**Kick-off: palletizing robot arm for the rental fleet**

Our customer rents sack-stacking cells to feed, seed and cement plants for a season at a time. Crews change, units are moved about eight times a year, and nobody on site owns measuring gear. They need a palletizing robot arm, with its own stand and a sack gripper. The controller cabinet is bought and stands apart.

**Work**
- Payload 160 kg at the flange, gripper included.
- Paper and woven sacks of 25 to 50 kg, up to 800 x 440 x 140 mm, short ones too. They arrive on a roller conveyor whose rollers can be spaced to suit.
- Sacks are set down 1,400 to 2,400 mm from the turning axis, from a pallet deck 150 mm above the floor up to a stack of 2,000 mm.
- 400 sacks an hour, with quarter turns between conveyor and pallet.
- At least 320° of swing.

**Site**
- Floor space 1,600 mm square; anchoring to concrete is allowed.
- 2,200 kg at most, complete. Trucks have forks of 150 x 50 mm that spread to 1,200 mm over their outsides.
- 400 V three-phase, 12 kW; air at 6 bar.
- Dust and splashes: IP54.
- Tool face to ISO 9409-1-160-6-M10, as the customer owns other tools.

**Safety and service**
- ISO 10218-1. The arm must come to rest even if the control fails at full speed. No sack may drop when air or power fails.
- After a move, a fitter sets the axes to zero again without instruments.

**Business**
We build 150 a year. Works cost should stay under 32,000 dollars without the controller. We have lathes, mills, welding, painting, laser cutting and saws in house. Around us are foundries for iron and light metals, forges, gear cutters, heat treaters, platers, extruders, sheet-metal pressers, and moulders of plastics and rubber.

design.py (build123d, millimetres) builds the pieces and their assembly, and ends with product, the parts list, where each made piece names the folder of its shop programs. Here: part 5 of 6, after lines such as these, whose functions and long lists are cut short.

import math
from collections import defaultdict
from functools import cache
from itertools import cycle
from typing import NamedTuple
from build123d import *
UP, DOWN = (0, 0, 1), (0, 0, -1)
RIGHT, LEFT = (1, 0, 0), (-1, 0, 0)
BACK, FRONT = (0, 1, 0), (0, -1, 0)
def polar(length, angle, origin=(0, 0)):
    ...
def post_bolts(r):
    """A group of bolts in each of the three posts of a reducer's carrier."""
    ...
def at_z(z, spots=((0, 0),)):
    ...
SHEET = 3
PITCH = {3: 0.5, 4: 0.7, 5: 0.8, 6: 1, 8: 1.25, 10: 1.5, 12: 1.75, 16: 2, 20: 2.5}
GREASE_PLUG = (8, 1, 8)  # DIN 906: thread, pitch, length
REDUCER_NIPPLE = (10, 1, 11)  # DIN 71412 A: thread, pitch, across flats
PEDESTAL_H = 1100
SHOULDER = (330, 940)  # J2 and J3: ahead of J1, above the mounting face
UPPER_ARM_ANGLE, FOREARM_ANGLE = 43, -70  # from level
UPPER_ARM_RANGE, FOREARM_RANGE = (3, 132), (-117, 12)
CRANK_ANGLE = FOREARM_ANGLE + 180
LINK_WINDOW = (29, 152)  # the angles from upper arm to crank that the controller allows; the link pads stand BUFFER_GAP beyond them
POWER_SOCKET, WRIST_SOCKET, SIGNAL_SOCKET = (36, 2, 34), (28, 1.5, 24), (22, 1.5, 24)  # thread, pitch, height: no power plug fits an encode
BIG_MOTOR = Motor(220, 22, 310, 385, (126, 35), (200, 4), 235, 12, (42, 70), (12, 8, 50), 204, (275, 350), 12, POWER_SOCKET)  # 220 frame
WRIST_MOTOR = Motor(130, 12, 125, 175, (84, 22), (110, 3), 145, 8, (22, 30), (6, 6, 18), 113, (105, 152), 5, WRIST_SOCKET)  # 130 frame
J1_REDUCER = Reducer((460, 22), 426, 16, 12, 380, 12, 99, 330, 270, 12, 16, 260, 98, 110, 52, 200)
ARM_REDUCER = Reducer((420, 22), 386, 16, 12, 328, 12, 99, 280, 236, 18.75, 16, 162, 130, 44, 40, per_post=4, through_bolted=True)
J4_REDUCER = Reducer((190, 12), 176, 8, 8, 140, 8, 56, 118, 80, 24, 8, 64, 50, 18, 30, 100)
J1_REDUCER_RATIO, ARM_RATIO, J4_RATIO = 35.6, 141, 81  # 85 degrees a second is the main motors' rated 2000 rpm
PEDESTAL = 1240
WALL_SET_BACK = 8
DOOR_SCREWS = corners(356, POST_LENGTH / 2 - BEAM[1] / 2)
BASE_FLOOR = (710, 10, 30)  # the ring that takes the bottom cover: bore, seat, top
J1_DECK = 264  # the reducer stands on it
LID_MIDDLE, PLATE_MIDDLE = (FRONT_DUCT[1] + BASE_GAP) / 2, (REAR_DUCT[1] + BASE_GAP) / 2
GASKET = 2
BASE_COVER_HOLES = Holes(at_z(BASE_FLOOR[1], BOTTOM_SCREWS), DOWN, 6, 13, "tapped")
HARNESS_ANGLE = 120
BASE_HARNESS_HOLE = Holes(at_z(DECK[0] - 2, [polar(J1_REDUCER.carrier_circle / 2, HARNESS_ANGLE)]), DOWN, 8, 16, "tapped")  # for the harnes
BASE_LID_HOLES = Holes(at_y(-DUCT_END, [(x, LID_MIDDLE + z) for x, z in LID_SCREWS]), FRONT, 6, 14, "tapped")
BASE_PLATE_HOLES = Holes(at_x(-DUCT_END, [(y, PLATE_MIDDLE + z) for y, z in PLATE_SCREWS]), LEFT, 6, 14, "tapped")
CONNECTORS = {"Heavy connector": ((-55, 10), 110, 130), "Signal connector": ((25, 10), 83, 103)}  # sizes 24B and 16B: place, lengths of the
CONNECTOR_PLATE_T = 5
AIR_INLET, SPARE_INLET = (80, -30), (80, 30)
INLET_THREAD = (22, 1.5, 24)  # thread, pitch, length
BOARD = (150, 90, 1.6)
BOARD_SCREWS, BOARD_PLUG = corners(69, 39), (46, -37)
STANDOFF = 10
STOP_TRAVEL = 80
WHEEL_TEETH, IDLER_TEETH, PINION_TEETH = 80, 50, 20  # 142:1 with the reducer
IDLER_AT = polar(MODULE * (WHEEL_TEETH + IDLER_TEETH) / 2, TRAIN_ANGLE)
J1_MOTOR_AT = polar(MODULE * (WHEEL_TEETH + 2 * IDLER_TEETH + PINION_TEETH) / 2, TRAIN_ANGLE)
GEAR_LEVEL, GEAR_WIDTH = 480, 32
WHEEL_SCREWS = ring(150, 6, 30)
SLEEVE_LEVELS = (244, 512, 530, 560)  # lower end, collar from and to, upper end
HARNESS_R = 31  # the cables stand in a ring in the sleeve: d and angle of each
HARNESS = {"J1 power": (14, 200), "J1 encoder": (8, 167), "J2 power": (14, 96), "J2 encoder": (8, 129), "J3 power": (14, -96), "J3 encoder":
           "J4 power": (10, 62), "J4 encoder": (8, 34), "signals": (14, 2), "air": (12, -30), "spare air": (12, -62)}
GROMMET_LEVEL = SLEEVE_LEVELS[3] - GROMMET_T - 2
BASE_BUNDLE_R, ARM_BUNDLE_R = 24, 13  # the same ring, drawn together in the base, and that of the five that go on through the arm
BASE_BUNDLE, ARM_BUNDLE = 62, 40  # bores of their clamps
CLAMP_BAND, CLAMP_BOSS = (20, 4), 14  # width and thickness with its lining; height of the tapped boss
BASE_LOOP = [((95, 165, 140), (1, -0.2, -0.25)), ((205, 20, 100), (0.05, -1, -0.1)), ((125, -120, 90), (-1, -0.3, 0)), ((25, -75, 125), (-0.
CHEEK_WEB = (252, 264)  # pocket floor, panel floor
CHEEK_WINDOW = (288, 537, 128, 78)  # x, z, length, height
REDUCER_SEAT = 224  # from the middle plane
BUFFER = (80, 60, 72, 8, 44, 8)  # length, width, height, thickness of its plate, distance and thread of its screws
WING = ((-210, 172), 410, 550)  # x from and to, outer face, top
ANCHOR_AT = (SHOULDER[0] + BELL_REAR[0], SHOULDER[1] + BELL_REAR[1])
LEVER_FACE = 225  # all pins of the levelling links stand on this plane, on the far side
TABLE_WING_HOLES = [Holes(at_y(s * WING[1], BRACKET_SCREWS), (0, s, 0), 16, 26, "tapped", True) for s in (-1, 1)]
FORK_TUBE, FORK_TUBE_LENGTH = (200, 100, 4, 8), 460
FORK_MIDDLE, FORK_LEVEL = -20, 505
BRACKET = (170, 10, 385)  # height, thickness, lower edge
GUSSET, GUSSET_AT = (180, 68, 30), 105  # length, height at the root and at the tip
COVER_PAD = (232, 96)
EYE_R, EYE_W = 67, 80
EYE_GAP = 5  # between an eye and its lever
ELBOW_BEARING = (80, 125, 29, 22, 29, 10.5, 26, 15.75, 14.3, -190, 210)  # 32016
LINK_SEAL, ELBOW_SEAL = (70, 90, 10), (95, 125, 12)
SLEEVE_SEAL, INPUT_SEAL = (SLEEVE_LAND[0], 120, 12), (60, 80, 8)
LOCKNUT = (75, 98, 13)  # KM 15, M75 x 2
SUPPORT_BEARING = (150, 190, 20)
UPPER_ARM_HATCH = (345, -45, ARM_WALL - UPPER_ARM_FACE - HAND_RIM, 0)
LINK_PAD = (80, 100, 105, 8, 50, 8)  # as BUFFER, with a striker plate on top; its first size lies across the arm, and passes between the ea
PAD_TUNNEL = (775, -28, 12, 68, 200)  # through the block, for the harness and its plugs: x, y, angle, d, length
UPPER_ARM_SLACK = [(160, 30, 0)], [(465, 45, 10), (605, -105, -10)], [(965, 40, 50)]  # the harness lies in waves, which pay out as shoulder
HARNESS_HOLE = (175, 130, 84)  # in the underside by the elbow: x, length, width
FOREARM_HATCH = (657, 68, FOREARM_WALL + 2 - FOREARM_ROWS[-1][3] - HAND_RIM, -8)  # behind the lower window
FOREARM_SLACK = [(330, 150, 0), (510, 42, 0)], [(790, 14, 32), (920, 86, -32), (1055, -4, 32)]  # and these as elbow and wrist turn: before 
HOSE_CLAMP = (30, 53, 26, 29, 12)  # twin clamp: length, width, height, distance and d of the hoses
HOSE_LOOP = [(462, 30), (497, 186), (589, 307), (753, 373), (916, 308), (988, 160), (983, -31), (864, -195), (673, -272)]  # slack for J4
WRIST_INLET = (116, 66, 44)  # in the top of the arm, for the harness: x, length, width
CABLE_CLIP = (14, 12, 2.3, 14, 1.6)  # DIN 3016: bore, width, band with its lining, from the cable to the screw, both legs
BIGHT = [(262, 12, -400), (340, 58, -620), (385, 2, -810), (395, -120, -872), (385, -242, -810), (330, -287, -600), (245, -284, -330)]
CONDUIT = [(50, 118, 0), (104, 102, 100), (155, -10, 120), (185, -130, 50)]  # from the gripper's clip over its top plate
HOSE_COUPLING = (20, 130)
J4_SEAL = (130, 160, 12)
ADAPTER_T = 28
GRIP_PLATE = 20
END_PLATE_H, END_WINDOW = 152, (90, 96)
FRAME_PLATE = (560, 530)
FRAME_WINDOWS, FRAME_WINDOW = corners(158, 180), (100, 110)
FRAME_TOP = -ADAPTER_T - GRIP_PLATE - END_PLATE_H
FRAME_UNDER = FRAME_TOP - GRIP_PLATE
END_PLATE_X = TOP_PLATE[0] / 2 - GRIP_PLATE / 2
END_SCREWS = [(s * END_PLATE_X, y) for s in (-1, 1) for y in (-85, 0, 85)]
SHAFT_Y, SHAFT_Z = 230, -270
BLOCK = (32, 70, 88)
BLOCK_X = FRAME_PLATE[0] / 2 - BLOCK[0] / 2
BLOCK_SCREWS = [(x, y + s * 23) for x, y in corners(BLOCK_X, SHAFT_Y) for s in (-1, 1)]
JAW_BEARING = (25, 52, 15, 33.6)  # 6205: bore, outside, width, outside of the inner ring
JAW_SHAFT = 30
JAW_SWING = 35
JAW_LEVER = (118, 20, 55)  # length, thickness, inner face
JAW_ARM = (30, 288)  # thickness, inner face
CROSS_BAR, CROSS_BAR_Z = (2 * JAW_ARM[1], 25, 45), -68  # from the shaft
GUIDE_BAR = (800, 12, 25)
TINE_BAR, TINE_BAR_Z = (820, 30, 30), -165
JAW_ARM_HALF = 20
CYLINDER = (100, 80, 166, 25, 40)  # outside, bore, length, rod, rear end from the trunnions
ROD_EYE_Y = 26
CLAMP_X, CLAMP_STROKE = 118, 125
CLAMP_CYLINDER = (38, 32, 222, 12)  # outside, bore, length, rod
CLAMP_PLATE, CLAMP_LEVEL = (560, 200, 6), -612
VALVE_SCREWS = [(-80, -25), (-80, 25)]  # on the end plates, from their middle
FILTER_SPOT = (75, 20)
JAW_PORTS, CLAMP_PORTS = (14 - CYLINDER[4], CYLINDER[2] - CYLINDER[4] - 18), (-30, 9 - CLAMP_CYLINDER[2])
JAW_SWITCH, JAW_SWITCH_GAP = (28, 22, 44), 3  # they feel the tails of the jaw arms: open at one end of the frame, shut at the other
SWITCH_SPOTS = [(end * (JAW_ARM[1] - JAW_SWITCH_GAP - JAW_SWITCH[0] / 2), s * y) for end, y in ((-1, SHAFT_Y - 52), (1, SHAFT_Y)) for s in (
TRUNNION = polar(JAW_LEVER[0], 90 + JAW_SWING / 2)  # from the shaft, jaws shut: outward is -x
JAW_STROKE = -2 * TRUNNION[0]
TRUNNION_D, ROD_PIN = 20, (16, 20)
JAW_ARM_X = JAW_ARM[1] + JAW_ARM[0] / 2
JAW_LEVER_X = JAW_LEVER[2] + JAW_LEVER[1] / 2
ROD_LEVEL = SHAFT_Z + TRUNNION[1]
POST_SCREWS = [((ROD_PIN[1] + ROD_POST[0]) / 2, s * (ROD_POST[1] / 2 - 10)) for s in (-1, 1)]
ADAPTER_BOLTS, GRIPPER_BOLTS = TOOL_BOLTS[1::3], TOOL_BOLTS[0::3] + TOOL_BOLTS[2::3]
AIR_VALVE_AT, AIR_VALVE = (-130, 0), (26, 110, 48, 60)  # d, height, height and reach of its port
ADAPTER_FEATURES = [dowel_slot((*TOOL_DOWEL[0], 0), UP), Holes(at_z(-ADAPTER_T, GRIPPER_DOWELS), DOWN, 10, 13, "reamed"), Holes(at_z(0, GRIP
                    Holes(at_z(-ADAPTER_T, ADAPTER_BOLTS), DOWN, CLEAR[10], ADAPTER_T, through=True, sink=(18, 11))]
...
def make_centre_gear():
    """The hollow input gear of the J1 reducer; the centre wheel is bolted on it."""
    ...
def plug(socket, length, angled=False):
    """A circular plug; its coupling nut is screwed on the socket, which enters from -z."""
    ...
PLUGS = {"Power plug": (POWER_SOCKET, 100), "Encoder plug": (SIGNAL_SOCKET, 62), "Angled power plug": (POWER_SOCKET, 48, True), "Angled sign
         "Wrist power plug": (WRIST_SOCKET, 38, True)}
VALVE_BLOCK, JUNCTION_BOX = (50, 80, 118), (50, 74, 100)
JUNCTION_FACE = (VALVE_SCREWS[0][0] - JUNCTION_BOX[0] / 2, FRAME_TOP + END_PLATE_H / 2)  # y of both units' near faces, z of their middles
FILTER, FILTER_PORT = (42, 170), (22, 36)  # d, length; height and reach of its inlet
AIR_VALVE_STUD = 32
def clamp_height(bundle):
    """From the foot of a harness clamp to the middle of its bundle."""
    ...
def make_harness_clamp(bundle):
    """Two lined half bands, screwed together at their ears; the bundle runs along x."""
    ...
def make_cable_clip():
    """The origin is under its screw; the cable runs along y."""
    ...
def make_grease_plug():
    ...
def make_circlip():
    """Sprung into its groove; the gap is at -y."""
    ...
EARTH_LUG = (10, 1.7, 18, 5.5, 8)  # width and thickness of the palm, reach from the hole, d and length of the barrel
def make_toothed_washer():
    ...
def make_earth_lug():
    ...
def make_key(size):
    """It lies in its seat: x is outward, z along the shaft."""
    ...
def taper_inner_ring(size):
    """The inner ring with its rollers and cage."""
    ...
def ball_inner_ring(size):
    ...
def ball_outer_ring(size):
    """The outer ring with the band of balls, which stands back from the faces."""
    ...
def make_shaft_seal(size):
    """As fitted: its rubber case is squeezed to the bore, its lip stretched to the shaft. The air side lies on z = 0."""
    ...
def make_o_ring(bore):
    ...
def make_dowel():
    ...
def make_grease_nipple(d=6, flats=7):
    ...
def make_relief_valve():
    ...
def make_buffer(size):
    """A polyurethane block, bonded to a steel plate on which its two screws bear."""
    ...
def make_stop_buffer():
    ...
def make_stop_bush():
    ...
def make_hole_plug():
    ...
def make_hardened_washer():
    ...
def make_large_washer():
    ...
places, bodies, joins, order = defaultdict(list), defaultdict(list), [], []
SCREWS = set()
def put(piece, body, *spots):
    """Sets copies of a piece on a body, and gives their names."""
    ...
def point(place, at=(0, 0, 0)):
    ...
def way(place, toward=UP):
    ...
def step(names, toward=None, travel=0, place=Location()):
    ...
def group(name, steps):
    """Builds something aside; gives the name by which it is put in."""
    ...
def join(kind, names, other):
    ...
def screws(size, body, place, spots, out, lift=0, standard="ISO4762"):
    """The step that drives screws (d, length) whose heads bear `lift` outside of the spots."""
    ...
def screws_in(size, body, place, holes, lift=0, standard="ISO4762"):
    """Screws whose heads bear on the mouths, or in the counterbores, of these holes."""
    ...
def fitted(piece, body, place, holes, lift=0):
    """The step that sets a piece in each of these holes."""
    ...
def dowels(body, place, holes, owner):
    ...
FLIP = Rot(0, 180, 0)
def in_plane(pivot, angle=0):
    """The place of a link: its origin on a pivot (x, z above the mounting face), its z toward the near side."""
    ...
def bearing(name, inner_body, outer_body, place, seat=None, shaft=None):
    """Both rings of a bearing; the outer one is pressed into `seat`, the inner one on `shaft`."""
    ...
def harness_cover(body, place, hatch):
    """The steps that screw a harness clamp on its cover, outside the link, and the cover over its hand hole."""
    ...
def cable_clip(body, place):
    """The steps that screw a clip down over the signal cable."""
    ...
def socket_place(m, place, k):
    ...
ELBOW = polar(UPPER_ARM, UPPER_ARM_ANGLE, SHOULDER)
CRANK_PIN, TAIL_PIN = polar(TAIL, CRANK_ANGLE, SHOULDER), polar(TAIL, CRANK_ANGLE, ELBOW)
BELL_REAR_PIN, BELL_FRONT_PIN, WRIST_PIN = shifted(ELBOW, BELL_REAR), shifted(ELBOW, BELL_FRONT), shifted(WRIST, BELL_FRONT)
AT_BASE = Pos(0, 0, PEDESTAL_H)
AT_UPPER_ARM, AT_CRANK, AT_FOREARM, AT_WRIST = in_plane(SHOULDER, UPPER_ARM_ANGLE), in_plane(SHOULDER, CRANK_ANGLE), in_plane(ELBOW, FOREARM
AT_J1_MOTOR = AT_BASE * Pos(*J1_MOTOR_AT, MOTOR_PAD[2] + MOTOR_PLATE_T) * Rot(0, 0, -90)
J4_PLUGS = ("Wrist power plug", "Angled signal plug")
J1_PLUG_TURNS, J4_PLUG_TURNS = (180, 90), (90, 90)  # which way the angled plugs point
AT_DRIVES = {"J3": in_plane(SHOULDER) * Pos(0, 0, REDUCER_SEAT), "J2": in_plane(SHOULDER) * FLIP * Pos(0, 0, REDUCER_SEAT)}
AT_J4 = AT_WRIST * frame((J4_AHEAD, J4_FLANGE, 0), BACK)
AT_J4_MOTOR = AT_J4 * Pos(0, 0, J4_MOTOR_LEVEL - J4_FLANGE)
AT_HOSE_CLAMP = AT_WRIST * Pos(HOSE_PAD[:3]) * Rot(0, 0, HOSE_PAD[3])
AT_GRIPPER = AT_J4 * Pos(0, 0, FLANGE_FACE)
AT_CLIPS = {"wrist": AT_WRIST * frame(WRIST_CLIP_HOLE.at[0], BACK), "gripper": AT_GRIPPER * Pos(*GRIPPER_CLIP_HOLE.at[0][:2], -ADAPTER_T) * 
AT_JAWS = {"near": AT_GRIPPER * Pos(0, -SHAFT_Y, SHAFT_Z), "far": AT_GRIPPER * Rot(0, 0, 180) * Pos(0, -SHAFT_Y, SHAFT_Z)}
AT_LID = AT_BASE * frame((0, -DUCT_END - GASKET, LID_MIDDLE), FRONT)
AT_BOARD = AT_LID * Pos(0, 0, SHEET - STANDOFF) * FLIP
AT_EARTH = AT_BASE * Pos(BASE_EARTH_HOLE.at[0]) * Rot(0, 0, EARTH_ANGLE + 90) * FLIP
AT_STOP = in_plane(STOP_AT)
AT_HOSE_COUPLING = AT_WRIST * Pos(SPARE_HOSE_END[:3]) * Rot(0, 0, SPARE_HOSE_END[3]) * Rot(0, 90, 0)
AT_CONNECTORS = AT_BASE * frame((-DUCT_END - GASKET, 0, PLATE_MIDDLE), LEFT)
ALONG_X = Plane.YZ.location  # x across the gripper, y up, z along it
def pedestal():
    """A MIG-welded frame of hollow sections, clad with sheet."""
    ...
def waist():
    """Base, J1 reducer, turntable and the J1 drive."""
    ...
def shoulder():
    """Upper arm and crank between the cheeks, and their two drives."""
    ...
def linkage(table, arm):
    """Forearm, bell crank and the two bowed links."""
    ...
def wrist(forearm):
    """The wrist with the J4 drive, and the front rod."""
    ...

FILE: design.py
def jaw(side):
    """One jaw with its cylinder, built aside; gives the group's name."""
    at, body = AT_JAWS[side], f"{side} jaw"
    at_shaft = at * ALONG_X * Rot(0, 0, 90)  # the keys point up
    at_cylinder = at * frame((0, *TRUNNION), BACK) * Rot(0, 0, 180)
    shaft = put("Rocking shaft", body, at_shaft)
    keys = [join("press", put("Key", body, at_shaft * Pos(r - KEY_DEPTH, 0, z)), shaft) for z, r in KEY_SEATS]
    steps = [step(shaft), step(keys[0] + keys[1], UP, 15)]
    for s in (-1, 1):
        at_lever = at_shaft * Pos(0, 0, s * JAW_LEVER_X - JAW_LEVER[1] / 2) * Rot(0, 0, JAW_SWING / 2)
        lever = put("Jaw lever", body, at_lever)
        bushed = group(f"{side} lever {s}", [step(lever), step(join("press", put("Trunnion bush", body, at_lever * Pos(JAW_LEVER[0], 0)), lever), UP, 30, at_lever)])
        steps += [step(bushed, (s, 0, 0), 400, at), screws((8, 12), body, at_lever, [(-JAW_SHAFT / 2 - 12, 0, JAW_LEVER[1] / 2)], LEFT, standard="ISO4026")]
        if s < 0:
            steps.append(step(put("Jaw cylinder barrel", f"{side} barrel", at_cylinder) + put("Jaw cylinder rod", f"{side} piston", at_cylinder), RIGHT, 40, at))
    for s, key in zip((-1, 1), keys[2:]):
        outward = at * ALONG_X * (FLIP if s < 0 else Location())
        at_arm = at * ALONG_X * Pos(0, 0, s * JAW_ARM_X - JAW_ARM[0] / 2)
        block = put("Bearing block", "gripper", outward * Pos(0, 0, BLOCK_X - BLOCK[0] / 2))
        housed = group(f"{side} block {s}", [step(block), step(bearing("Ball bearing", body, "gripper", outward * Pos(0, 0, JAW_SHOULDER), block), UP, 20, outward)])
        steps += [step(housed, UP, 90, outward), step(put("Support ring", body, outward * Pos(0, 0, FRAME_PLATE[0] / 2)), UP, 50, outward), step(key, UP, 15), step(put("Jaw arm", body, at_arm), UP, 40, outward),
                  step(put("Large washer", body, outward * Pos(0, 0, sum(JAW_ARM))), UP, 10, outward), screws((10, 20), body, outward, at_z(sum(JAW_ARM) + 2.5), UP)]
    at_tines = at * Pos(0, JAW_ARM_HALF + TINE_BAR[1] / 2, TINE_BAR_Z)
    steps += [step(put("Cross bar", body, at * Pos(0, 0, CROSS_BAR_Z)), BACK, 50, at), *[screws((8, 45), body, at * Pos(0, 0, CROSS_BAR_Z), h.at, h.out, JAW_ARM[0]) for h in CROSS_BAR_HOLES]]
    for piece, place, holes, size in (("Guide bar", at * Pos(0, JAW_ARM_HALF + GUIDE_BAR[1] / 2, CROSS_BAR_Z), GUIDE_BAR_HOLES[0], (6, 50)), ("Tine bar", at_tines, TINE_BAR_HOLES[0], (10, 60))):
        steps += [step(put(piece, body, place), BACK, 30, at), screws(size, body, place, holes.at, FRONT, 2 * JAW_ARM_HALF)]
    tines, pinned = put("Tine", body, *[at_tines * Pos(x, TINE_BAR[1] / 2) for x in TINE_XS]), fitted("Spring pin", body, at_tines, TINE_BAR_HOLES[2])
    for pin, tine in zip(pinned["put"], tines):
        join("press", [pin], [tine])
    steps += [step(tines, FRONT, 40, at), pinned, screws_in((8, 12), body, at_shaft, SHAFT_SCREW_HOLE)]
    return group(body, steps)


def gripper():
    """The fork gripper, built on a bench and bolted to the flange as a whole."""
    at_top, at_frame = AT_GRIPPER * Pos(0, 0, -ADAPTER_T - GRIP_PLATE), AT_GRIPPER * Pos(0, 0, FRAME_UNDER)
    left, right = [AT_GRIPPER * Pos(s * END_PLATE_X - GRIP_PLATE / 2, 0, FRAME_TOP + END_PLATE_H / 2) * ALONG_X for s in (-1, 1)]
    unit_spot = (VALVE_SCREWS[0][0], 0)
    head = group("gripper head", [
        step(put("Top plate", "gripper", at_top)), step(put("End plate", "gripper", left, right), DOWN, 20), screws_in((8, 35), "gripper", at_top, TOP_PLATE_HOLES[0], standard="ISO10642"),
        step(put("Valve block", "gripper", left * Pos(*unit_spot, GRIP_PLATE)), RIGHT, 20), screws((6, 30), "gripper", left, at_z(0, VALVE_SCREWS), DOWN),
        step(put("Junction box", "gripper", right * Pos(unit_spot) * FLIP), LEFT, 20), screws((6, 30), "gripper", right, at_z(GRIP_PLATE, VALVE_SCREWS), UP),
        step(put("Air filter", "gripper", left * Pos(FILTER_SPOT) * FLIP), LEFT, 30),
        step(put("Air valve", "gripper", at_top * Pos(*AIR_VALVE_AT, GRIP_PLATE)), UP, 40), step(put("Bulkhead nut", "gripper", at_top * Pos(AIR_VALVE_AT) * FLIP), DOWN, 20)])
    clamps = [at_frame * Pos(s * CLAMP_X, 0) for s in (-1, 1)]
    at_post = at_frame * Pos(POST_SCREWS[0][0], 0, GRIP_PLATE)
    frame_group = group("gripper frame", [
        step(put("Frame plate", "gripper", at_frame)), step(put("Rod post", "gripper", at_post), UP, 20), screws((8, 35), "gripper", at_frame, at_z(0, POST_SCREWS), DOWN),
        *[step(put("Clamp cylinder barrel", "gripper", at) + put("Clamp cylinder rod", "clamp", at), DOWN, 50) for at in clamps],
        step(put("Thin nut", "gripper", *[at * Pos(0, 0, GRIP_PLATE) for at in clamps]), UP, 20),
        step(put("Jaw switch", "gripper", *[at_frame * Pos(x, y, GRIP_PLATE) for x, y in SWITCH_SPOTS]), UP, 20), screws((6, 55), "gripper", at_frame, at_z(GRIP_PLATE + JAW_SWITCH[2], SWITCH_SPOTS), UP)])
    jaws = {side: jaw(side) for side in AT_JAWS}
    at_clamp = AT_GRIPPER * Pos(0, 0, CLAMP_LEVEL - CLAMP_PLATE[2])
    whole = group("gripper", [
        step(frame_group), *[step(jaws[side], FRONT, 300, at) for side, at in AT_JAWS.items()], screws((8, 35), "gripper", at_frame, at_z(GRIP_PLATE, BLOCK_SCREWS), UP),
        step(put("Shoulder screw", "gripper", *[AT_GRIPPER * frame((-ROD_PIN[1] / 2, s * ROD_EYE_Y, ROD_LEVEL), LEFT) for s in (-1, 1)]), LEFT, 450),
        step(head, UP, 130), screws((8, 35), "gripper", at_frame, at_z(0, END_SCREWS), DOWN),
        step(put("Clamp plate", "clamp", at_clamp), DOWN, 10), screws_in((6, 20), "clamp", at_clamp, CLAMP_PLATE_HOLES[0], standard="ISO10642")])
    adapter = put("Adapter", "gripper", AT_GRIPPER)
    dowelled = group("adapter", [step(adapter), dowels("gripper", AT_GRIPPER, ADAPTER_FEATURES[1], adapter)])
    order.extend([step(dowelled, DOWN, 30), screws_in((10, 35), "gripper", AT_GRIPPER, ADAPTER_FEATURES[3]), step(whole, DOWN, 150), screws((10, 65), "gripper", at_top, at_z(0, GRIPPER_BOLTS), DOWN)])


def fittings():
    """Once the harness is pulled in: its clamps, clips and grommet, the base's three covers, forklift pockets and the pedestal's door."""
    for body, place, hatch in (("upper arm", AT_UPPER_ARM, UPPER_ARM_HATCH), ("forearm", AT_FOREARM, FOREARM_HATCH)):
        order.extend(harness_cover(body, place, hatch))
    for body, place in AT_CLIPS.items():
        order.extend(cable_clip(body, place))
    order.append(step(join("press", put("Harness grommet", "turntable", AT_BASE * Pos(0, 0, GROMMET_LEVEL)), ["Cable sleeve-1"]), UP, 15))
    lid = put("Battery lid", "ground", AT_LID)
    lid_group = group("battery lid", [
        step(lid), step(join("press", put("Standoff", "ground", *[AT_LID * Pos(x, y, SHEET) * FLIP for x, y in BOARD_SCREWS]), lid), UP, 20, AT_LID),
        step(put("Battery board", "ground", AT_BOARD), UP, 10, AT_BOARD), screws((3, 6), "ground", AT_BOARD, at_z(BOARD[2], BOARD_SCREWS), UP, standard="ISO7045")])
    outside = AT_CONNECTORS * Pos(0, 0, CONNECTOR_PLATE_T)
    plate_group = group("connector plate", [
        step(put("Connector plate", "ground", AT_CONNECTORS)), *[step(put(name, "ground", outside * Pos(spot)), LEFT, 30) for name, (spot, _, _) in CONNECTORS.items()],
        screws_in((4, 10), "ground", AT_CONNECTORS, CONNECTOR_HOLES, 5), step(put("Air inlet", "ground", outside * Pos(AIR_INLET), outside * Pos(SPARE_INLET)), LEFT, 30),
        step(put("Bulkhead nut", "ground", *[AT_CONNECTORS * Pos(spot) * FLIP for spot in (AIR_INLET, SPARE_INLET)]), RIGHT, 30)])
    for gasket, built, place, holes, thick in (("Lid gasket", lid_group, AT_LID, BASE_LID_HOLES, SHEET), ("Plate gasket", plate_group, AT_CONNECTORS, BASE_PLATE_HOLES, CONNECTOR_PLATE_T)):
        order.extend([step(put(gasket, "ground", place * Pos(0, 0, -GASKET)), UP, 10, place), step(built, UP, 50, place), screws_in((6, 16), "ground", AT_BASE, holes, GASKET + thick, "ISO7380")])
    at_bottom = AT_BASE * Pos(0, 0, BASE_FLOOR[1] - GASKET)
    rise = 300  # they come in by the pedestal's doorway, under its top beams and over its fork pockets
    order.extend([step(put("Bottom gasket", "ground", at_bottom), DOWN, rise), step(put("Bottom cover", "ground", at_bottom * Pos(0, 0, -SHEET)), DOWN, rise),
                  screws_in((6, 16), "ground", AT_BASE, BASE_COVER_HOLES, GASKET + SHEET, "ISO7380") | {"travel": rise}])
    for side, holes in zip((-1, 1), TABLE_WING_HOLES):
        at = AT_BASE * Pos(FORK_MIDDLE, side * WING[1], 0) * Rot(0, 0, 90 + 90 * side)  # -y is outward
        bracket = put("Pocket bracket", "turntable", at * frame((0, 0, BRACKET[2] + BRACKET[0] / 2), FRONT))
        tube = put("Forklift pocket", "turntable", at * Pos(0, -BRACKET[1] - FORK_TUBE[0] / 2, FORK_LEVEL))
        gussets = put("Gusset", "turntable", *[at * frame((s * GUSSET_AT + BRACKET[1] / 2, -BRACKET[1], FORK_LEVEL - FORK_TUBE[1] / 2), LEFT) for s in (-1, 1)])
        join("weld", tube + gussets, bracket)
        join("weld", gussets, tube)
        welded = group(f"forklift pocket {side}", [step(bracket), step(tube, FRONT, 20, at), step(gussets, DOWN, 30)])
        order.extend([step(welded, FRONT, 30, at), screws_in((16, 35), "turntable", AT_BASE, holes, BRACKET[1])])
    at_door = frame((0, -PEDESTAL / 2 + WALL_SET_BACK, PEDESTAL_H / 2), FRONT)
    order.extend([step(put("Door", "ground", at_door), FRONT, 20), screws((6, 10), "ground", at_door, at_z(SHEET, DOOR_SCREWS), UP, standard="ISO7380")])


def lay_out():
    pedestal()
    table = waist()
    arm = shoulder()
    forearm = linkage(table, arm)
    wrist(forearm)
    gripper()
    fittings()


# ================================================================ the product's lists
ORANGE, GREY, BLACK = "#ea8a22 paint", "#c2c3c7 paint", "#1c1c22 paint"
MADE = {
    ("mild steel S235", GREY): ["Pedestal top", "Pedestal foot", "Post", "Beam", "Door rail", "Pedestal pocket", "Wall", "Pocket wall", "Jamb", "Door"],
    ("mild steel S235", BLACK): ["Battery lid", "Connector plate", "Forklift pocket", "Pocket bracket", "Gusset"],
    ("mild steel S235", "dark grey paint"): ["Stop foot", "Stop ear", "Stop back"],
    ("cast iron", ORANGE): ["Base"],
    ("ductile iron", ORANGE): ["Turntable", "Crank", "Drive link", "Level link", "Anchor"],
    ("aluminium A356", ORANGE): ["Shoulder cover", "Upper arm", "Forearm", "Front rod", "Bell crank", "Wrist"],
    ("aluminium 6061-T6", ORANGE): ["Motor plate", "Wrist skirt", "Elbow cap", "Harness cover"],
    ("alloy steel 42CrMo4", ORANGE): ["Fork pin", "Fork cap"],
    ("alloy steel 42CrMo4", "blackened steel"): ["Link pin", "Crank pin", "Pin collar", "Elbow shaft", "Elbow sleeve", "Idler pin", "Tine", "Stop sleeve"],
    ("alloy steel 42CrMo4", "chrome"): ["Stop rod"],
    ("steel C45", "blackened steel"): ["Shaft washer", "Cable sleeve", "Clamp ring", "Support ring", "Elbow spacer", "Stop slider"],
    ("steel C45", "zinc steel"): ["Tool flange", "Jaw lever"],
    ("case-hardening steel 16MnCr5", "ground steel"): ["Centre wheel", "Idler", "Pinion"],
    ("aluminium 6061-T6", "aluminium"): ["Adapter", "Top plate", "End plate", "Frame plate", "Rod post", "Bearing block", "Jaw arm", "Cross bar", "Guide bar", "Tine bar", "Clamp plate", "Bottom cover"],
    ("stainless steel 304", "stainless steel"): ["Rocking shaft"],
    ("rubber NBR", "black rubber"): ["Lid gasket", "Plate gasket", "Bottom gasket", "Harness grommet"],
    ("FR4", "green"): ["Battery board"]}


def thread(male, d, start, end, pitch=None):
    return {"male": male, "d": d, "pitch": pitch or PITCH[d], "from": list(start), "to": list(end)}


def tapped(d, spots, out, depth):
    return [thread(False, d, at, [a - depth * o for a, o in zip(at, out)]) for at in spots]


def bought(name, grams, finish="ground steel", material="steel", threads=None):
    return {"bought": name, "grams": grams, "finish": finish, "material": material, **({"threads": threads} if threads else {})}


def motor_pieces(name, m, rating, grams):
    receptacles = [thread(True, d, (0, -m.frame / 2 - high, z), (0, -m.frame / 2 - 8, z), pitch) for (d, pitch, high), z in sockets(m)]
    parts = {"frame": (BLACK, "aluminium", receptacles), "stator": ("copper", "steel and copper"), "rotor": ("ground steel", "steel", tapped(m.tap, at_z(-m.shaft[1]), DOWN, 28)),
             "brake": ("zinc steel",), "encoder": ("dark green plastic", "plastic"), "bearing": ()}
    return {**{f"{name} {part}": bought(rating, g, *more) for (part, more), g in zip(parts.items(), grams)},
            f"{name} key": bought("parallel key DIN 6885 A {} x {} x {}".format(*m.key), round(math.prod(m.key) * 0.0075))}


def reducer_pieces(name, r, rating, grams):
    holes = None if r.through_bolted else tapped(r.carrier_bolt, at_z(-r.depth, post_bolts(r)), DOWN, 2 * r.carrier_bolt)
    parts = {"case": ("blackened steel",), "carrier": ("dark grey steel", "steel", holes), "bearing": (), "disc": (), "crankshaft": ()}
    return {f"{name} {part}": bought(rating, g, *more) for (part, more), g in zip(parts.items(), grams)}


PLUG_RATINGS = {POWER_SOCKET[0]: "600 V 46 A", WRIST_SOCKET[0]: "600 V 23 A", SIGNAL_SOCKET[0]: "125 V 5 A"}


def pieces():
    j1_reducer = "sealed hollow two-stage cycloidal reducer, size 320, 35.6:1, 3100 N m, with main bearings and its centre gear's lower bearing"
    arm_reducer = "sealed two-stage cycloidal reducer, size 450, 141:1, 4500 N m, with main bearings"
    j4_reducer = "two-stage cycloidal reducer, size 42, 81:1, 410 N m, with main bearings"
    jaw_cylinder, clamp_cylinder = "cushioned round air cylinder 80 x 71 with trunnions and rod eye, 1500 N at 3 bar", "cushioned round air cylinder 32 x 125, 240 N at 3 bar"
    tip = CLAMP_LEVEL - FRAME_UNDER
    listed = {name: {"folder": name.lower().replace(" ", "_"), "material": material, "finish": finish} for (material, finish), names in MADE.items() for name in names}
    listed["Elbow shaft"]["threads"] = [thread(True, LOCKNUT[0], *[(0, 0, z) for z in ELBOW_THREAD], 2)]
    listed |= motor_pieces("Main motor", BIG_MOTOR, "AC servo motor 400 V 8.4 kW, 40 N m at 2000 rpm, 3000 rpm at most, 220 frame, with 24 V brake, absolute encoder and thermal protector", (10500, 13000, 8000, 3200, 300, 500))
    listed |= motor_pieces("Wrist motor", WRIST_MOTOR, "AC servo motor 400 V 1.5 kW, 7.2 N m at 2000 rpm, 3000 rpm at most, 130 frame, with 24 V brake, absolute encoder and thermal protector", (2500, 2800, 1400, 900, 150, 120))
    listed |= reducer_pieces("J1 reducer", J1_REDUCER, j1_reducer, (24000, 31000, 2200, 6000, 1900))
    listed |= reducer_pieces("Arm reducer", ARM_REDUCER, arm_reducer, (21000, 23000, 1700, 5000, 2400))
    listed |= reducer_pieces("J4 reducer", J4_REDUCER, j4_reducer, (2600, 2400, 170, 480, 170))
    listed["Centre gear"] = bought(j1_reducer, 6500, threads=tapped(8, at_z(GEAR_LEVEL - J1_DECK - J1_REDUCER.depth, WHEEL_SCREWS), UP, 24))
    listed["Arm reducer input gear"], listed["J4 reducer input gear"] = bought(arm_reducer, 950), bought(j4_reducer, 110)
    for name, rating, grams in (("Link", "taper roller bearing 30210, 50 x 90 x 21.75", (362, 178)), ("Elbow", "taper roller bearing 32016, 80 x 125 x 29", (880, 370)),
                                ("Wheel", "thin section bearing 61820, 100 x 125 x 13, radial, 18.3 kN", (110, 200)), ("Support", "thin section bearing 61830-2RS C4, 150 x 190 x 20, radial, 61 kN", (400, 750))):
        listed |= {f"{name} bearing {side} ring": bought(rating, g, material="bearing steel 100Cr6") for side, g in zip(("inner", "outer"), grams)}
    listed |= {f"Ball bearing {side} ring": {"bought": "BEARING 6205"} for side in ("inner", "outer")}
    for name, size in (("Link", LINK_SEAL), ("Elbow", ELBOW_SEAL), ("Sleeve", SLEEVE_SEAL), ("Input", INPUT_SEAL), ("Flange", J4_SEAL)):
        listed[f"{name} seal"] = bought("rotary shaft seal {} x {} x {}, type A, nbr".format(*size), round(size[1] * size[2] * 0.06), "black rubber", "rubber")
    for name, ((d, pitch, _), *_) in PLUGS.items():
        listed[name] = bought(f"keyed circular {name.lower()}, " + PLUG_RATINGS[d], 5 * d, "nickel" if name == J4_PLUGS[0] else BLACK, "aluminium", [thread(False, d, (0, 0, -PLUG_ENGAGED), (0, 0, 0), pitch)])
    listed |= {name: {"bought": f"ORING {name.split()[-1]}x{O_RING_CORD}"} for name in places if name.startswith("O-ring")}
    listed |= {name: {"bought": f"{standard} M{d}x{length}", **({"finish": ORANGE} if (d, length) == (12, 60) else {})} for name, standard, d, length in sorted(SCREWS)}
    feet = tapped(6, at_z(0, [(0, y) for _, y in VALVE_SCREWS]), DOWN, 14)
    return listed | {
        "End cover": bought("sealing end cover VK 100 x 10, nbr", 70, "#2c2b3c rubber", "rubber"),
        "Locknut": bought("locknut KM 15, M75 x 2, self-locking", 290, threads=[thread(False, LOCKNUT[0], (0, 0, 0), (0, 0, LOCKNUT[2]), 2)]),
        "Dowel": {"bought": "ISO2338 10x24"}, "Thin nut": {"bought": "ISO4035 M16"}, "Standoff": {"bought": f"STANDOFF M3x{STANDOFF}", "finish": BLACK},
        "Large washer": bought("large washer ISO 7093 M10", 12, "zinc steel"), "Key": bought("parallel key DIN 6885 A 8 x 7 x 28", 12),
        "Trunnion bush": bought("sintered bush 20 x 24 x 20", 19, "bronze", "sintered bronze"),
        "Shoulder screw": bought("shoulder screw ISO 7379 16 x 20, M12, 12.9", 85, "blackened steel", threads=[thread(True, 12, (0, 0, -ROD_PIN[1]), (0, 0, -ROD_PIN[1] - 18))]),
        "Grease nipple": bought("grease nipple M6, DIN 71412 A, straight", 3, "zinc steel", threads=[thread(True, 6, (0, 0, 0), (0, 0, -5.5))]),
        "Grease plug": bought("taper screw plug DIN906 M8x1, steel, hexagon socket 4", 2.5, "blackened steel", threads=[thread(True, GREASE_PLUG[0], (0, 0, 0), (0, 0, -GREASE_PLUG[2]), GREASE_PLUG[1]) | {"taper": "1:16"}]),
        "Circlip": bought("shaft circlip DIN 471 100 x 3, groove 96.5 x 3.15", 51, "blackened spring steel", "spring steel"),
        "Earth lug": bought("bare ring terminal 6 mm2, M6", 2.1, "tin", "copper, tinned"), "Toothed washer": bought("toothed lock washer DIN 6798 A 6.4", 0.4, "zinc steel", "spring steel"),
        "Relief valve": bought("grease relief valve M6, opens at 0.1 bar", 3, "zinc steel", threads=[thread(True, 6, (0, 0, 0), (0, 0, -5.5))]),
        "Link shim": bought("shim ring 50 x 62 x 1, steel, DIN 988", 8), "Elbow shim": bought("shim ring 80 x 100 x 1, steel, DIN 988", 22),
        "Hardened washer": bought("hardened washer ISO 7089 M12, 300 HV", 6, "zinc steel"),
        "Spring pin": bought("slotted spring pin ISO 8752 6 x 30, heavy duty, 26.04 kN", 4, "blackened spring steel", "spring steel"),
        "Buffer": bought("polyurethane block buffer 80 x 60 x 72 on a steel plate, 92 Shore A, 1100 J", 630, "black rubber", "polyurethane on steel"),
        "Link pad": bought("polyurethane block buffer 80 x 100 x 105 between steel plates, 92 Shore A, 2500 J", 1800, "black rubber", "polyurethane on steel"),
        "Stop buffer": bought("polyurethane spring 110 x 66 x 240, 92 Shore A, 3600 J", 1750, "black rubber", "polyurethane rubber"),
        "Stop bush": bought("wrapped composite bush 50 x 55 x 40, PTFE-lined, 280 kN", 124, "tin"),
        "Hole plug": bought("sealing plug 12, nbr", 1, "black rubber", "rubber"), "Cable clip": bought("rubber-lined P-clip DIN 3016, 14 x 12, for M5", 9, "zinc steel"),
        "Reducer nipple": bought("grease nipple M10 x 1, DIN 71412 A, straight", 7, "zinc steel", threads=[thread(True, REDUCER_NIPPLE[0], (0, 0, 0), (0, 0, -5.5), REDUCER_NIPPLE[1])]),
        **{f"{name} harness clamp": bought(f"rubber-lined pipe clamp {bundle}, with M8 boss", 2 * bundle, "zinc steel", threads=tapped(8, at_z(0), DOWN, CLAMP_BOSS))
           for name, bundle in (("Base", BASE_BUNDLE), ("Arm", ARM_BUNDLE))},
        "Jaw cylinder barrel": bought(jaw_cylinder, 1900, "aluminium", "aluminium"), "Jaw cylinder rod": bought(jaw_cylinder, 850, "chrome"),
        "Clamp cylinder barrel": bought(clamp_cylinder, 420, "black anodised aluminium", "aluminium", [thread(True, 16, (0, 0, 0), (0, 0, GRIP_PLATE + 12))]),
        "Clamp cylinder rod": bought(clamp_cylinder, 210, "blackened steel", threads=tapped(6, at_z(tip), DOWN, 16)),
        "Valve block": bought("valve terminal, two 5/2 double solenoid valves 24 V 2 W, with pilot check valves, throttles, silencer and pressure switch", 750, "white plastic", "aluminium", feet),
        "Junction box": bought("sensor junction box 24 V, 8 ports", 320, "dark grey plastic", "plastic", feet),
        "Air filter": bought("in-line air filter regulator, 10 bar in, set and locked to 3 bar, with hollow M12 stud", 260, "aluminium", "aluminium", [thread(True, 12, (0, 0, 0), (0, 0, -16))]),
        "Jaw switch": bought("inductive proximity switch 24 V, block type, 8 mm on all metals", 55, "white plastic", "plastic"),
        "Air valve": bought("manual shut-off valve with exhaust, 10 bar, push-in 12 mm, bulkhead M22 x 1.5", 160, "nickel", "brass", [thread(True, INLET_THREAD[0], (0, 0, 0), (0, 0, -AIR_VALVE_STUD), INLET_THREAD[1])]),
        "Heavy connector": bought("heavy-duty connector 24B, bulkhead housing, power modules 690 V 70 A", 380, "grey paint", "aluminium"),
        "Signal connector": bought("heavy-duty connector 16B, bulkhead housing, 72 signal contacts 250 V 10 A", 290, "grey paint", "aluminium"),
        "Hose clamp": bought("twin hose clamp DIN 3015-3, 2 x 12", 70, "aluminium", "aluminium"),
        "Air inlet": bought("bulkhead push-in union 12 mm, M22 x 1.5", 70, "nickel", "brass", [thread(True, INLET_THREAD[0], (0, 0, 0), (0, 0, -INLET_THREAD[2]), INLET_THREAD[1])]),
        "Bulkhead nut": bought("bulkhead nut M22 x 1.5, 27 across flats", 13, "nickel", "brass", [thread(False, INLET_THREAD[0], (0, 0, 0), (0, 0, 6), INLET_THREAD[1])])}


def hinge(name, on, moves, place, span=None, **more):
    return {"name": name, "type": "hinge", "on": on, "moves": moves, "at": point(place), "axis": way(place), **({"range": span} if span else {}), **more}


def loop(first, second, place):
    return {"between": [first, second], "at": point(place), "axis": way(place)}

def mechanism():
    """Joints, loops, gear couples and drives."""
    crank_range = [a - FOREARM_ANGLE for a in FOREARM_RANGE]
    arm_range = [a - UPPER_ARM_ANGLE for a in UPPER_ARM_RANGE]
    at_gears = AT_BASE * Pos(0, 0, GEAR_LEVEL)
    joints = [
        hinge("J1", "ground", "turntable", AT_BASE * Pos(0, 0, J1_DECK), [-180, 180]),
        hinge("J2", "turntable", "upper arm", AT_UPPER_ARM, arm_range, after={"J3": round(LINK_WINDOW[1] + UPPER_ARM_RANGE[0] - CRANK_ANGLE, 1)}),
        hinge("J3", "turntable", "crank", AT_CRANK, crank_range, after={"J2": round(FOREARM_RANGE[0] + 180 - LINK_WINDOW[0] - UPPER_ARM_ANGLE, 1)}),
        hinge("elbow", "upper arm", "forearm", AT_FOREARM), hinge("crank pin", "crank", "drive link", in_plane(CRANK_PIN)),
        hinge("bell pivot", "upper arm", "bell crank", in_plane(ELBOW) * Pos(0, 0, BELL_MIDDLE)), hinge("anchor pin", "turntable", "level link", far_pin(ANCHOR_AT)),
        hinge("wrist pivot", "forearm", "wrist", AT_WRIST), hinge("rod pin", "bell crank", "front rod", far_pin(BELL_FRONT_PIN)),
        hinge("J4", "wrist", "gripper", AT_J4, [-360, 360]),
        hinge("J1 wheel", "turntable", "J1 wheel", at_gears), hinge("J1 idler", "turntable", "J1 idler", at_gears * Pos(IDLER_AT)), hinge("J1 rotor", "turntable", "J1 rotor", AT_J1_MOTOR),
        hinge("J2 rotor", "turntable", "J2 rotor", in_plane(SHOULDER) * Pos(0, 0, -REDUCER_SEAT - COVER_PAD[1])), hinge("J3 rotor", "turntable", "J3 rotor", AT_DRIVES["J3"] * Pos(0, 0, COVER_PAD[1])),
        hinge("J4 rotor", "wrist", "J4 rotor", AT_J4_MOTOR),
        {"name": "J1 stop", "type": "slide", "on": "ground", "moves": "J1 stop", "at": point(AT_STOP), "axis": way(AT_STOP), "range": [-STOP_TRAVEL, STOP_TRAVEL]},
        {"name": "clamp", "type": "slide", "on": "gripper", "moves": "clamp", "at": point(AT_GRIPPER, (0, 0, CLAMP_LEVEL)), "axis": UP, "range": [0, CLAMP_STROKE]}]
    loops = [loop("drive link", "forearm", in_plane(TAIL_PIN)), loop("level link", "bell crank", far_pin(BELL_REAR_PIN)), loop("front rod", "wrist", far_pin(WRIST_PIN))]
    stops = [{"joint": "clamp", "at": end, "between": ["Clamp cylinder rod-1", "Clamp cylinder barrel-1"]} for end in (0, CLAMP_STROKE)]
    stops += [{"joint": "J1 stop", "at": end, "between": [f"Stop buffer-{k}", f"Stop ear-{k}"]} for k, end in enumerate((STOP_TRAVEL, -STOP_TRAVEL), 1)]
    drives = [{"joint": "J1", "by": ["Main motor stator-1", "Main motor rotor-1"], "rated": 3100, "peak": 7800, "speed": 85, "brake": True},
              {"joint": "J3", "by": ["Main motor stator-2", "Main motor rotor-2"], "rated": 4500, "peak": 11000, "speed": 85, "brake": True},
              {"joint": "J2", "by": ["Main motor stator-3", "Main motor rotor-3"], "rated": 4500, "peak": 11000, "speed": 85, "brake": True},
              {"joint": "J4", "by": ["Wrist motor stator-1", "Wrist motor rotor-1"], "rated": 410, "peak": 1020, "speed": 195, "brake": True},
              {"joint": "clamp", "by": ["Clamp cylinder barrel-1", "Clamp cylinder rod-1"], "rated": 410, "peak": 480, "speed": 300}]
    for k, (side, at) in enumerate(AT_JAWS.items(), 1):
        pair = [f"Jaw cylinder barrel-{k}", f"Jaw cylinder rod-{k}"]
        joints += [hinge(f"{side} jaw", "gripper", f"{side} jaw", at * ALONG_X), hinge(f"{side} trunnion", f"{side} jaw", f"{side} barrel", at * ALONG_X * Pos(TRUNNION)),
                   {"name": f"{side} cylinder", "type": "slide", "on": f"{side} barrel", "moves": f"{side} piston", "at": point(at, (0, *TRUNNION)), "axis": way(at, FRONT), "range": [0, JAW_STROKE]}]
        loops.append(loop(f"{side} piston", "gripper", at * ALONG_X * Pos(SHAFT_Y - ROD_EYE_Y, TRUNNION[1])))
        stops += [{"joint": f"{side} cylinder", "at": end, "between": pair} for end in (0, JAW_STROKE)]
        drives.append({"joint": f"{side} cylinder", "by": pair, "rated": 1360, "peak": 1500, "speed": 200})
    couples = [{"follows": "J1 wheel", "drive": "J1", "ratio": -J1_REDUCER_RATIO, "between": ["Centre gear-1", "J1 reducer crankshaft-1"], "unit": True},
               {"follows": "J1 idler", "drive": "J1 wheel", "ratio": -WHEEL_TEETH / IDLER_TEETH, "between": ["Idler-1", "Centre wheel-1"]},
               {"follows": "J1 rotor", "drive": "J1 idler", "ratio": -IDLER_TEETH / PINION_TEETH, "between": ["Pinion-1", "Idler-1"]},
               {"follows": "J3 rotor", "drive": "J3", "ratio": ARM_RATIO, "between": ["Arm reducer input gear-1", "Arm reducer crankshaft-1"], "unit": True},
               {"follows": "J2 rotor", "drive": "J2", "ratio": ARM_RATIO, "between": ["Arm reducer input gear-2", "Arm reducer crankshaft-4"], "unit": True},
               {"follows": "J4 rotor", "drive": "J4", "ratio": J4_RATIO, "between": ["J4 reducer input gear-1", "J4 reducer crankshaft-1"], "unit": True}]
    return {"joints": joints, "loops": loops, "stops": stops, "couples": couples, "drives": drives}


def far_pin(pivot):
    return in_plane(pivot) * Pos(0, 0, EYE_GAP + EYE_W / 2 - LEVER_FACE)


def stop(body, place, at, heading=None):
    """A point on a cable's way; without a heading it takes the one from the point before to the point after."""
    return [body, point(place, at), heading and way(place, heading)]


def cable(d, finish, *stops):
    for before, here, after in zip(stops, stops[1:], stops[2:]):
        here[2] = here[2] or list((Vector(here[1]) - Vector(before[1])).normalized() + (Vector(after[1]) - Vector(here[1])).normalized())
    return {"d": d, "finish": finish, "through": [[body, at, [round(v, 4) for v in Vector(heading).normalized()]] for body, at, heading in stops]}


def into_plug(body, m, place, k, name, turn=0):
    """Where a cable enters a motor's plug."""
    (d, _, _), length, *angled = PLUGS[name]
    at = socket_place(m, place, k) * Rot(0, 0, turn)
    return stop(body, at, (0, 1.3 * d, length - 0.45 * d), FRONT) if angled else stop(body, at, (0, 0, length), DOWN)


def round_the_base(angle):
    """From the clamp under the deck round the loop: a cable keeps its place in the bundle's ring."""
    offset, onward, stops = Vector(polar(BASE_BUNDLE_R, angle)), Vector(UP), []
    clamp = Vector(BASE_HARNESS_HOLE.at[0]) - Vector(0, 0, clamp_height(BASE_BUNDLE))
    for at, toward in reversed([(clamp, polar(1, HARNESS_ANGLE - 90)), *BASE_LOOP]):
        heading = Vector(toward).normalized()
        offset, onward = offset - (onward + heading) * (offset.dot(heading) / (1 + onward.dot(heading))), heading
        stops.insert(0, stop("ground", AT_BASE, tuple(Vector(at) + offset), tuple(heading)))
    return stops


def up_the_waist(name, start, finish, *onward):
    """A cable from the connector plate round the base and through the J1 sleeve and its grommet, and on from there."""
    d, angle = HARNESS[name]
    x, y = polar(HARNESS_R, angle)
    return cable(d, finish, stop("ground", AT_CONNECTORS, start, DOWN), stop("ground", AT_BASE, (-270, -start[0] / 2, PLATE_MIDDLE + start[1]), RIGHT), *round_the_base(angle),
                 stop("ground", AT_BASE, (x, y, SLEEVE_LEVELS[0] - 10), UP), *[stop("turntable", AT_BASE, (x, y, z), UP) for z in (GROMMET_LEVEL - 5, SLEEVE_LEVELS[3] + 6)], *onward)


def waves(body, place, slack, hatch):
    """The slack inside a link, on both sides of the clamp on its cover; each place is the middle of the bundle, which runs along x."""
    clamp = Location(hatch[:3], hatch[3]) * Pos(0, 0, clamp_height(ARM_BUNDLE))
    return [(body, place * at) for at in (*map(Pos, slack[0]), clamp, *map(Pos, slack[1]))]


def in_clip(body):
    d, _, band, reach, _ = CABLE_CLIP
    return stop(body, AT_CLIPS[body], (-reach, 0, d / 2 + band + 0.1), BACK)


def along_the_arm(k):
    """Through the hub, the upper arm, the forearm and the wrist's arm, as one of a bundle of five."""
    n, z = polar(ARM_BUNDLE_R, 72 * k)
    tunnel = Location(PAD_TUNNEL[:2], PAD_TUNNEL[2])
    upper = waves("upper arm", AT_UPPER_ARM, UPPER_ARM_SLACK, UPPER_ARM_HATCH) + [("upper arm", AT_UPPER_ARM * at) for at in (tunnel * Pos(-50, 0), tunnel * Pos(50, 0), Pos(UPPER_ARM_SLACK[2][0]))]
    return [*[stop("turntable", in_plane(SHOULDER, 35), (x, n, z + 2), RIGHT) for x in (-260, -120)], *[stop(*at, (0, n, z), RIGHT) for at in upper],
            stop("forearm", AT_FOREARM, (HARNESS_HOLE[0] - n, -30, z), BACK), *[stop(*at, (0, n, z), RIGHT) for at in waves("forearm", AT_FOREARM, FOREARM_SLACK, FOREARM_HATCH)],
            stop("forearm", AT_FOREARM, (1165, n + 55, z), (1, 0.9, 0)), stop("wrist", AT_WRIST, (WRIST_INLET[0] + n - 6, 30 + n / 2, z), (0.5, -1, 0)), stop("wrist", AT_WRIST, (182 + n / 2, n - 52, 1.4 * z), RIGHT)]


def out_of_the_bowl(x, z):
    """Beside the J4 motor, leaning outward the more, the nearer it is to the rim."""
    return stop("wrist", AT_WRIST, (x, 12 - abs(z) / 5, z), (0.2, 1, z / 70))


def arm_cables():
    power, signal = [[(x + 8 * (-1) ** k, y + (length - 30) * (k / (count - 1) - 0.5), CONNECTOR_PLATE_T - 22) for k in range(count)] for ((x, y), length, _), count in zip(CONNECTORS.values(), (5, 6))]
    black, clear, listed = "black rubber", "#d8d6d0 plastic", []
    for k, (kind, start, name) in enumerate((("power", power[1], "Angled power plug"), ("encoder", signal[0], "Angled signal plug"))):
        listed.append(up_the_waist(f"J1 {kind}", start, black, stop("turntable", AT_BASE, (-130, -40 + 25 * k, 650 + 10 * k), (-1, -0.4, -0.2)),
                                   stop("turntable", AT_BASE, (-262, -200 + 70 * k, 620 + 70 * k)), stop("turntable", AT_BASE, (-258, J1_MOTOR_AT[1] + 100 * k, 730 + 160 * k), UP),
                                   into_plug("turntable", BIG_MOTOR, AT_J1_MOTOR, k, name, J1_PLUG_TURNS[k])))
    for side, axis, starts in ((-1, "J3", (power[2], signal[1])), (1, "J2", (power[3], signal[2]))):
        for k, (kind, name) in enumerate((("power", "Power plug"), ("encoder", "Encoder plug"))):
            x, z = CHEEK_WINDOW[0] + 10 - 22 * k, CHEEK_WINDOW[1] - 10 * k
            listed.append(up_the_waist(f"{axis} {kind}", starts[k], black, stop("turntable", AT_BASE, (90, side * (85 + 22 * k), 650), (1, 0.4 * side, 0)),
                                       stop("turntable", AT_BASE, (x, side * CHEEK_WEB[0], z), (0, side, 0)), into_plug("turntable", BIG_MOTOR, AT_DRIVES[axis] * Pos(0, 0, COVER_PAD[1]), k, name)))
    for k, (kind, start, x, top) in enumerate((("power", power[4], 245, 165), ("encoder", signal[3], 200, 250))):
        listed.append(up_the_waist(f"J4 {kind}", start, black, *along_the_arm(4 * k), out_of_the_bowl(243, -15 * k), stop("wrist", AT_WRIST, (x, top - 55, 0), BACK),
                                   stop("wrist", AT_WRIST, (x, top, 55), UP), stop("wrist", AT_WRIST, (x, top - 70, 112), FRONT), into_plug("wrist", WRIST_MOTOR, AT_J4_MOTOR, k, J4_PLUGS[k], J4_PLUG_TURNS[k])))
    apart, height, union_end = HOSE_CLAMP[3] / 2, HOSE_CLAMP[2] / 2, CONNECTOR_PLATE_T - INLET_THREAD[2]
    clamped = [[out_of_the_bowl(246 + 6 * s, 50 + 5 * s), stop("wrist", AT_WRIST, (240 + 7 * s, 52 + 9 * s, 118), (-0.4, 0, 1)), stop("wrist", AT_WRIST, (222 + 2 * s, -2 + 10 * s, 168 + 4 * s), (-0.05, -1, 0)),
                *[stop("wrist", AT_HOSE_CLAMP, (x, s * apart, height), RIGHT) for x in (-18, 20)]] for s in (-1, 1)]
    inlet = (AIR_VALVE_AT[0] - AIR_VALVE[3], AIR_VALVE_AT[1], AIR_VALVE[2] - ADAPTER_T)
    return listed + [
        up_the_waist("signals", signal[4], "grey rubber", *along_the_arm(3), out_of_the_bowl(248, -60), stop("wrist", AT_WRIST, (240, 30, -150), DOWN), in_clip("wrist"),
                     *[stop("wrist", AT_WRIST, at) for at in BIGHT], in_clip("gripper"), *[stop("gripper", AT_GRIPPER, at) for at in CONDUIT],
                     stop("gripper", AT_GRIPPER, (185, -170, -55), DOWN), stop("gripper", AT_GRIPPER, (180, *JUNCTION_FACE), BACK)),
        up_the_waist("air", (*AIR_INLET, union_end), clear, *along_the_arm(2), *clamped[0], *[stop("wrist", AT_WRIST, (x, y, 120)) for x, y in HOSE_LOOP],
                     stop("gripper", AT_GRIPPER, (40, -130, -14), LEFT), stop("gripper", AT_GRIPPER, (-310, -130, -24), LEFT), stop("gripper", AT_GRIPPER, (-385, -65, -16), (0, 1, 0.2)),
                     stop("gripper", AT_GRIPPER, (-310, 0, 8), (1, 0, 0.2)), stop("gripper", AT_GRIPPER, inlet, RIGHT)),
        up_the_waist("spare air", (*SPARE_INLET, union_end), clear, *along_the_arm(1), *clamped[1], stop("wrist", AT_WRIST, (440, 90, 130)), stop("wrist", AT_HOSE_COUPLING, (0, 0, 0), UP)),
        cable(HOSE_COUPLING[0], "nickel", *[stop("wrist", AT_HOSE_COUPLING, (0, 0, z), UP) for z in (0, HOSE_COUPLING[1])]),
        cable(6, black, stop("ground", AT_CONNECTORS, signal[5], DOWN), stop("ground", AT_BASE, (-190, -70, 150)), stop("ground", AT_BASE, (-40, -300, 80)), stop("ground", AT_BOARD, (*BOARD_PLUG, BOARD[2]), DOWN)),
        cable(5, "#8fb32a plastic", stop("ground", AT_CONNECTORS, power[0], DOWN), stop("ground", AT_BASE, (-250, 20, 70)), stop("ground", AT_EARTH, (90, 0, 25)),
              stop("ground", AT_EARTH, (EARTH_LUG[2], 0, EARTH_LUG[3] / 2), LEFT))]


def gripper_cables():
    def on(at, heading=None):
        return stop("gripper", AT_GRIPPER, at, heading)

    near, level = JUNCTION_FACE
    far, valve_end, listed = near + VALVE_BLOCK[0], VALVE_BLOCK[2] - END_PLATE_X + GRIP_PLATE / 2, []
    blue, black = "#b9c4d6 plastic", "black rubber"
    for k, z in enumerate(JAW_PORTS):
        ports = [stop(f"{side} barrel", at * frame((0, *TRUNNION), BACK) * Rot(0, 0, 180), (0, CYLINDER[0] / 2 + 19, z), FRONT) for side, at in AT_JAWS.items()]
        listed += [cable(8, blue, on((-125 + 22 * k, near, level + 25), FRONT), on((-50 - 8 * k, -245 + 85 * k, -40)), ports[0]),
                   cable(8, blue, on((-125 + 22 * k, far, level + 25), BACK), on((-70 + 22 * k, 120 - 40 * k, -72)), on((-22, 250 - 118 * k, -40 - 8 * k)), ports[1])]
    for k, (side, z) in enumerate((side, z) for side in (-1, 1) for z in CLAMP_PORTS):
        x, drop = side * (CLAMP_X + 10 + 14 * (k % 2)), FRAME_WINDOWS[1][1] - 40
        listed.append(cable(6, black, on((-170 + 20 * k, far, level - 25), BACK), *[on((0, 90 - 10 * k, -92 - 8 * k), RIGHT)] * (side > 0), on((x, drop, FRAME_TOP), DOWN),
                            on((side * CLAMP_X, CLAMP_CYLINDER[0] / 2 + 14, FRAME_UNDER + z), FRONT)))
    inlet = (-END_PLATE_X - GRIP_PLATE / 2 - FILTER_PORT[0], FILTER_SPOT[0] + FILTER_PORT[1], level + FILTER_SPOT[1])
    listed += [cable(12, blue, on((*AIR_VALVE_AT, -ADAPTER_T - AIR_VALVE_STUD), DOWN), on((-140, 70, -125), (-0.2, 1, 0)), on((-200, 175, -112), LEFT), on(inlet, FRONT)),
               cable(10, blue, on((-END_PLATE_X + 6, FILTER_SPOT[0], level + FILTER_SPOT[1]), RIGHT), on((-160, 25, level + 20), FRONT), on((-160, far, level + 20), FRONT)),
               cable(5, black, on((END_PLATE_X - GRIP_PLATE / 2 - JUNCTION_BOX[2], near + 25, level + 30), LEFT), on((0, near + 25, -80), LEFT), on((valve_end, near + 25, level + 30), LEFT))]
    for k, (x, y) in enumerate(SWITCH_SPOTS):
        side, top = math.copysign(1, x), FRAME_TOP + 30
        lead = [on((x - side * JAW_SWITCH[0] / 2, y, top), (-side, 0, 0)), on((side * 170, y * 0.8, top + 20))]
        across = [on((0, y * 0.7, -62 if y < 0 else -104), RIGHT)] * (side < 0)
        listed.append(cable(4, black, *lead, *across, on((120 + 8 * k, near if y < 0 else far, level + 22), BACK if y < 0 else FRONT)))
    return listed


def cables():
    return arm_cables() + gripper_cables()


def copies(name, piece):
    return [place * piece for place in places[name]]


if __name__ == "__main__":
    lay_out()
    assembly = Compound(children=[
        *copies("Pedestal foot", make_pedestal_foot()),  # Pedestal foot
        *copies("Post", make_post()),  # Post
        *copies("Door rail", make_door_rail()),  # Door rail
        *copies("Beam", make_beam()),  # Beam
        *copies("Pedestal top", make_pedestal_top()),  # Pedestal top
        *copies("Jamb", make_jamb()),  # Jamb
        *copies("Wall", make_wall()),  # Wall
        *copies("Pocket wall", make_pocket_wall()),  # Pocket wall
        *copies("Pedestal pocket", make_pedestal_pocket()),  # Pedestal pocket
        *copies("Base", make_base()),  # Base
        *copies("Turntable", make_turntable()),  # Turntable
        *copies("Cable sleeve", make_cable_sleeve()),  # Cable sleeve
        *copies("Centre wheel", make_centre_wheel()),  # Centre wheel
        *copies("J1 reducer case", reducer_case(J1_REDUCER)),  # J1 reducer case
        *copies("J1 reducer carrier", reducer_carrier(J1_REDUCER)),  # J1 reducer carrier
        *copies("J1 reducer bearing", reducer_bearing(J1_REDUCER)),  # J1 reducer bearing
        *copies("J1 reducer disc", reducer_disc(J1_REDUCER)),  # J1 reducer disc
        *copies("J1 reducer crankshaft", reducer_crankshaft(J1_REDUCER)),  # J1 reducer crankshaft
        *copies("Centre gear", make_centre_gear()),  # Centre gear
        *copies("Wheel bearing inner ring", ball_inner_ring(WHEEL_BEARING)),  # Wheel bearing inner ring
        *copies("Wheel bearing outer ring", ball_outer_ring(WHEEL_BEARING)),  # Wheel bearing outer ring
        *copies("O-ring 386", make_o_ring(386)),  # O-ring 386
        *copies("O-ring 200", make_o_ring(200)),  # O-ring 200
        *copies("Sleeve seal", make_shaft_seal(SLEEVE_SEAL)),  # Sleeve seal
        *copies("Earth lug", make_earth_lug()),  # Earth lug
        *copies("Toothed washer", make_toothed_washer()),  # Toothed washer
        *copies("Base harness clamp", make_harness_clamp(BASE_BUNDLE)),  # Base harness clamp
        *copies("Stop foot", make_stop_foot()),  # Stop foot
        *copies("Stop ear", make_stop_ear()),  # Stop ear
        *copies("Stop back", make_stop_back()),  # Stop back
        *copies("Stop buffer", make_stop_buffer()),  # Stop buffer
        *copies("Stop slider", make_stop_slider()),  # Stop slider
        *copies("Stop sleeve", make_stop_sleeve()),  # Stop sleeve
        *copies("Stop bush", make_stop_bush()),  # Stop bush
        *copies("Stop rod", make_stop_rod()),  # Stop rod
        *copies("Hole plug", make_hole_plug()),  # Hole plug
        *copies("Circlip", make_circlip()),  # Circlip
        *copies("Motor plate", make_motor_plate()),  # Motor plate
        *copies("Idler", make_idler()),  # Idler
        *copies("Ball bearing inner ring", ball_inner_ring(JAW_BEARING)),  # Ball bearing inner ring
        *copies("Ball bearing outer ring", ball_outer_ring(JAW_BEARING)),  # Ball bearing outer ring
        *copies("Support ring", make_support_ring()),  # Support ring
        *copies("Link seal", make_shaft_seal(LINK_SEAL)),  # Link seal
        *copies("Idler pin", make_idler_pin()),  # Idler pin
        *copies("Large washer", make_large_washer()),  # Large washer
        *copies("Main motor rotor", motor_rotor(BIG_MOTOR)),  # Main motor rotor
        *copies("Main motor frame", motor_frame(BIG_MOTOR)),  # Main motor frame
        *copies("Main motor stator", motor_stator(BIG_MOTOR)),  # Main motor stator
        *copies("Main motor brake", motor_brake(BIG_MOTOR)),  # Main motor brake
        *copies("Main motor encoder", motor_encoder(BIG_MOTOR)),  # Main motor encoder
        *copies("Main motor bearing", motor_bearing(BIG_MOTOR)),  # Main motor bearing
        *copies("Main motor key", make_key(BIG_MOTOR.key)),  # Main motor key
        *copies("O-ring 204", make_o_ring(204)),  # O-ring 204
        *copies("Pinion", make_pinion()),  # Pinion
        *copies("Dowel", make_dowel()),  # Dowel
        *copies("Grease nipple", make_grease_nipple()),  # Grease nipple
        *copies("Relief valve", make_relief_valve()),  # Relief valve
        *copies("Grease plug", make_grease_plug()),  # Grease plug
        *copies("Angled power plug", plug(*PLUGS["Angled power plug"])),  # Angled power plug
        *copies("Angled signal plug", plug(*PLUGS["Angled signal plug"])),  # Angled signal plug
        *copies("Buffer", make_buffer(BUFFER)),  # Buffer
        *copies("Upper arm", make_upper_arm()),  # Upper arm
        *copies("Crank", make_crank()),  # Crank
        *copies("Link pad", make_buffer(LINK_PAD)),  # Link pad
        *copies("Arm harness clamp", make_harness_clamp(ARM_BUNDLE)),  # Arm harness clamp
        *copies("Harness cover", make_harness_cover()),  # Harness cover
        *copies("Cable clip", make_cable_clip()),  # Cable clip
        *copies("Reducer nipple", make_grease_nipple(*REDUCER_NIPPLE[::2])),  # Reducer nipple
        *copies("O-ring 10", make_o_ring(10)),  # O-ring 10
        *copies("Support bearing inner ring", ball_inner_ring(SUPPORT_BEARING)),  # Support bearing inner ring
        *copies("Support bearing outer ring", ball_outer_ring(SUPPORT_BEARING)),  # Support bearing outer ring
        *copies("Clamp ring", make_clamp_ring()),  # Clamp ring
        *copies("Shoulder cover", make_shoulder_cover()),  # Shoulder cover
        *copies("Hardened washer", make_hardened_washer()),  # Hardened washer
        *copies("Input seal", make_shaft_seal(INPUT_SEAL)),  # Input seal
        *copies("Arm reducer input gear", input_gear(ARM_REDUCER, BIG_MOTOR, COVER_PAD[1])),  # Arm reducer input gear
        *copies("Arm reducer case", reducer_case(ARM_REDUCER)),  # Arm reducer case
        *copies("Arm reducer carrier", reducer_carrier(ARM_REDUCER)),  # Arm reducer carrier
        *copies("Arm reducer bearing", reducer_bearing(ARM_REDUCER)),  # Arm reducer bearing
        *copies("Arm reducer disc", reducer_disc(ARM_REDUCER)),  # Arm reducer disc
        *copies("Arm reducer crankshaft", reducer_crankshaft(ARM_REDUCER)),  # Arm reducer crankshaft
        *copies("O-ring 334", make_o_ring(334)),  # O-ring 334
        *copies("Power plug", plug(*PLUGS["Power plug"])),  # Power plug
        *copies("Encoder plug", plug(*PLUGS["Encoder plug"])),  # Encoder plug
        *copies("Forearm", make_forearm()),  # Forearm
        *copies("Elbow bearing inner ring", taper_inner_ring(ELBOW_BEARING)),  # Elbow bearing inner ring
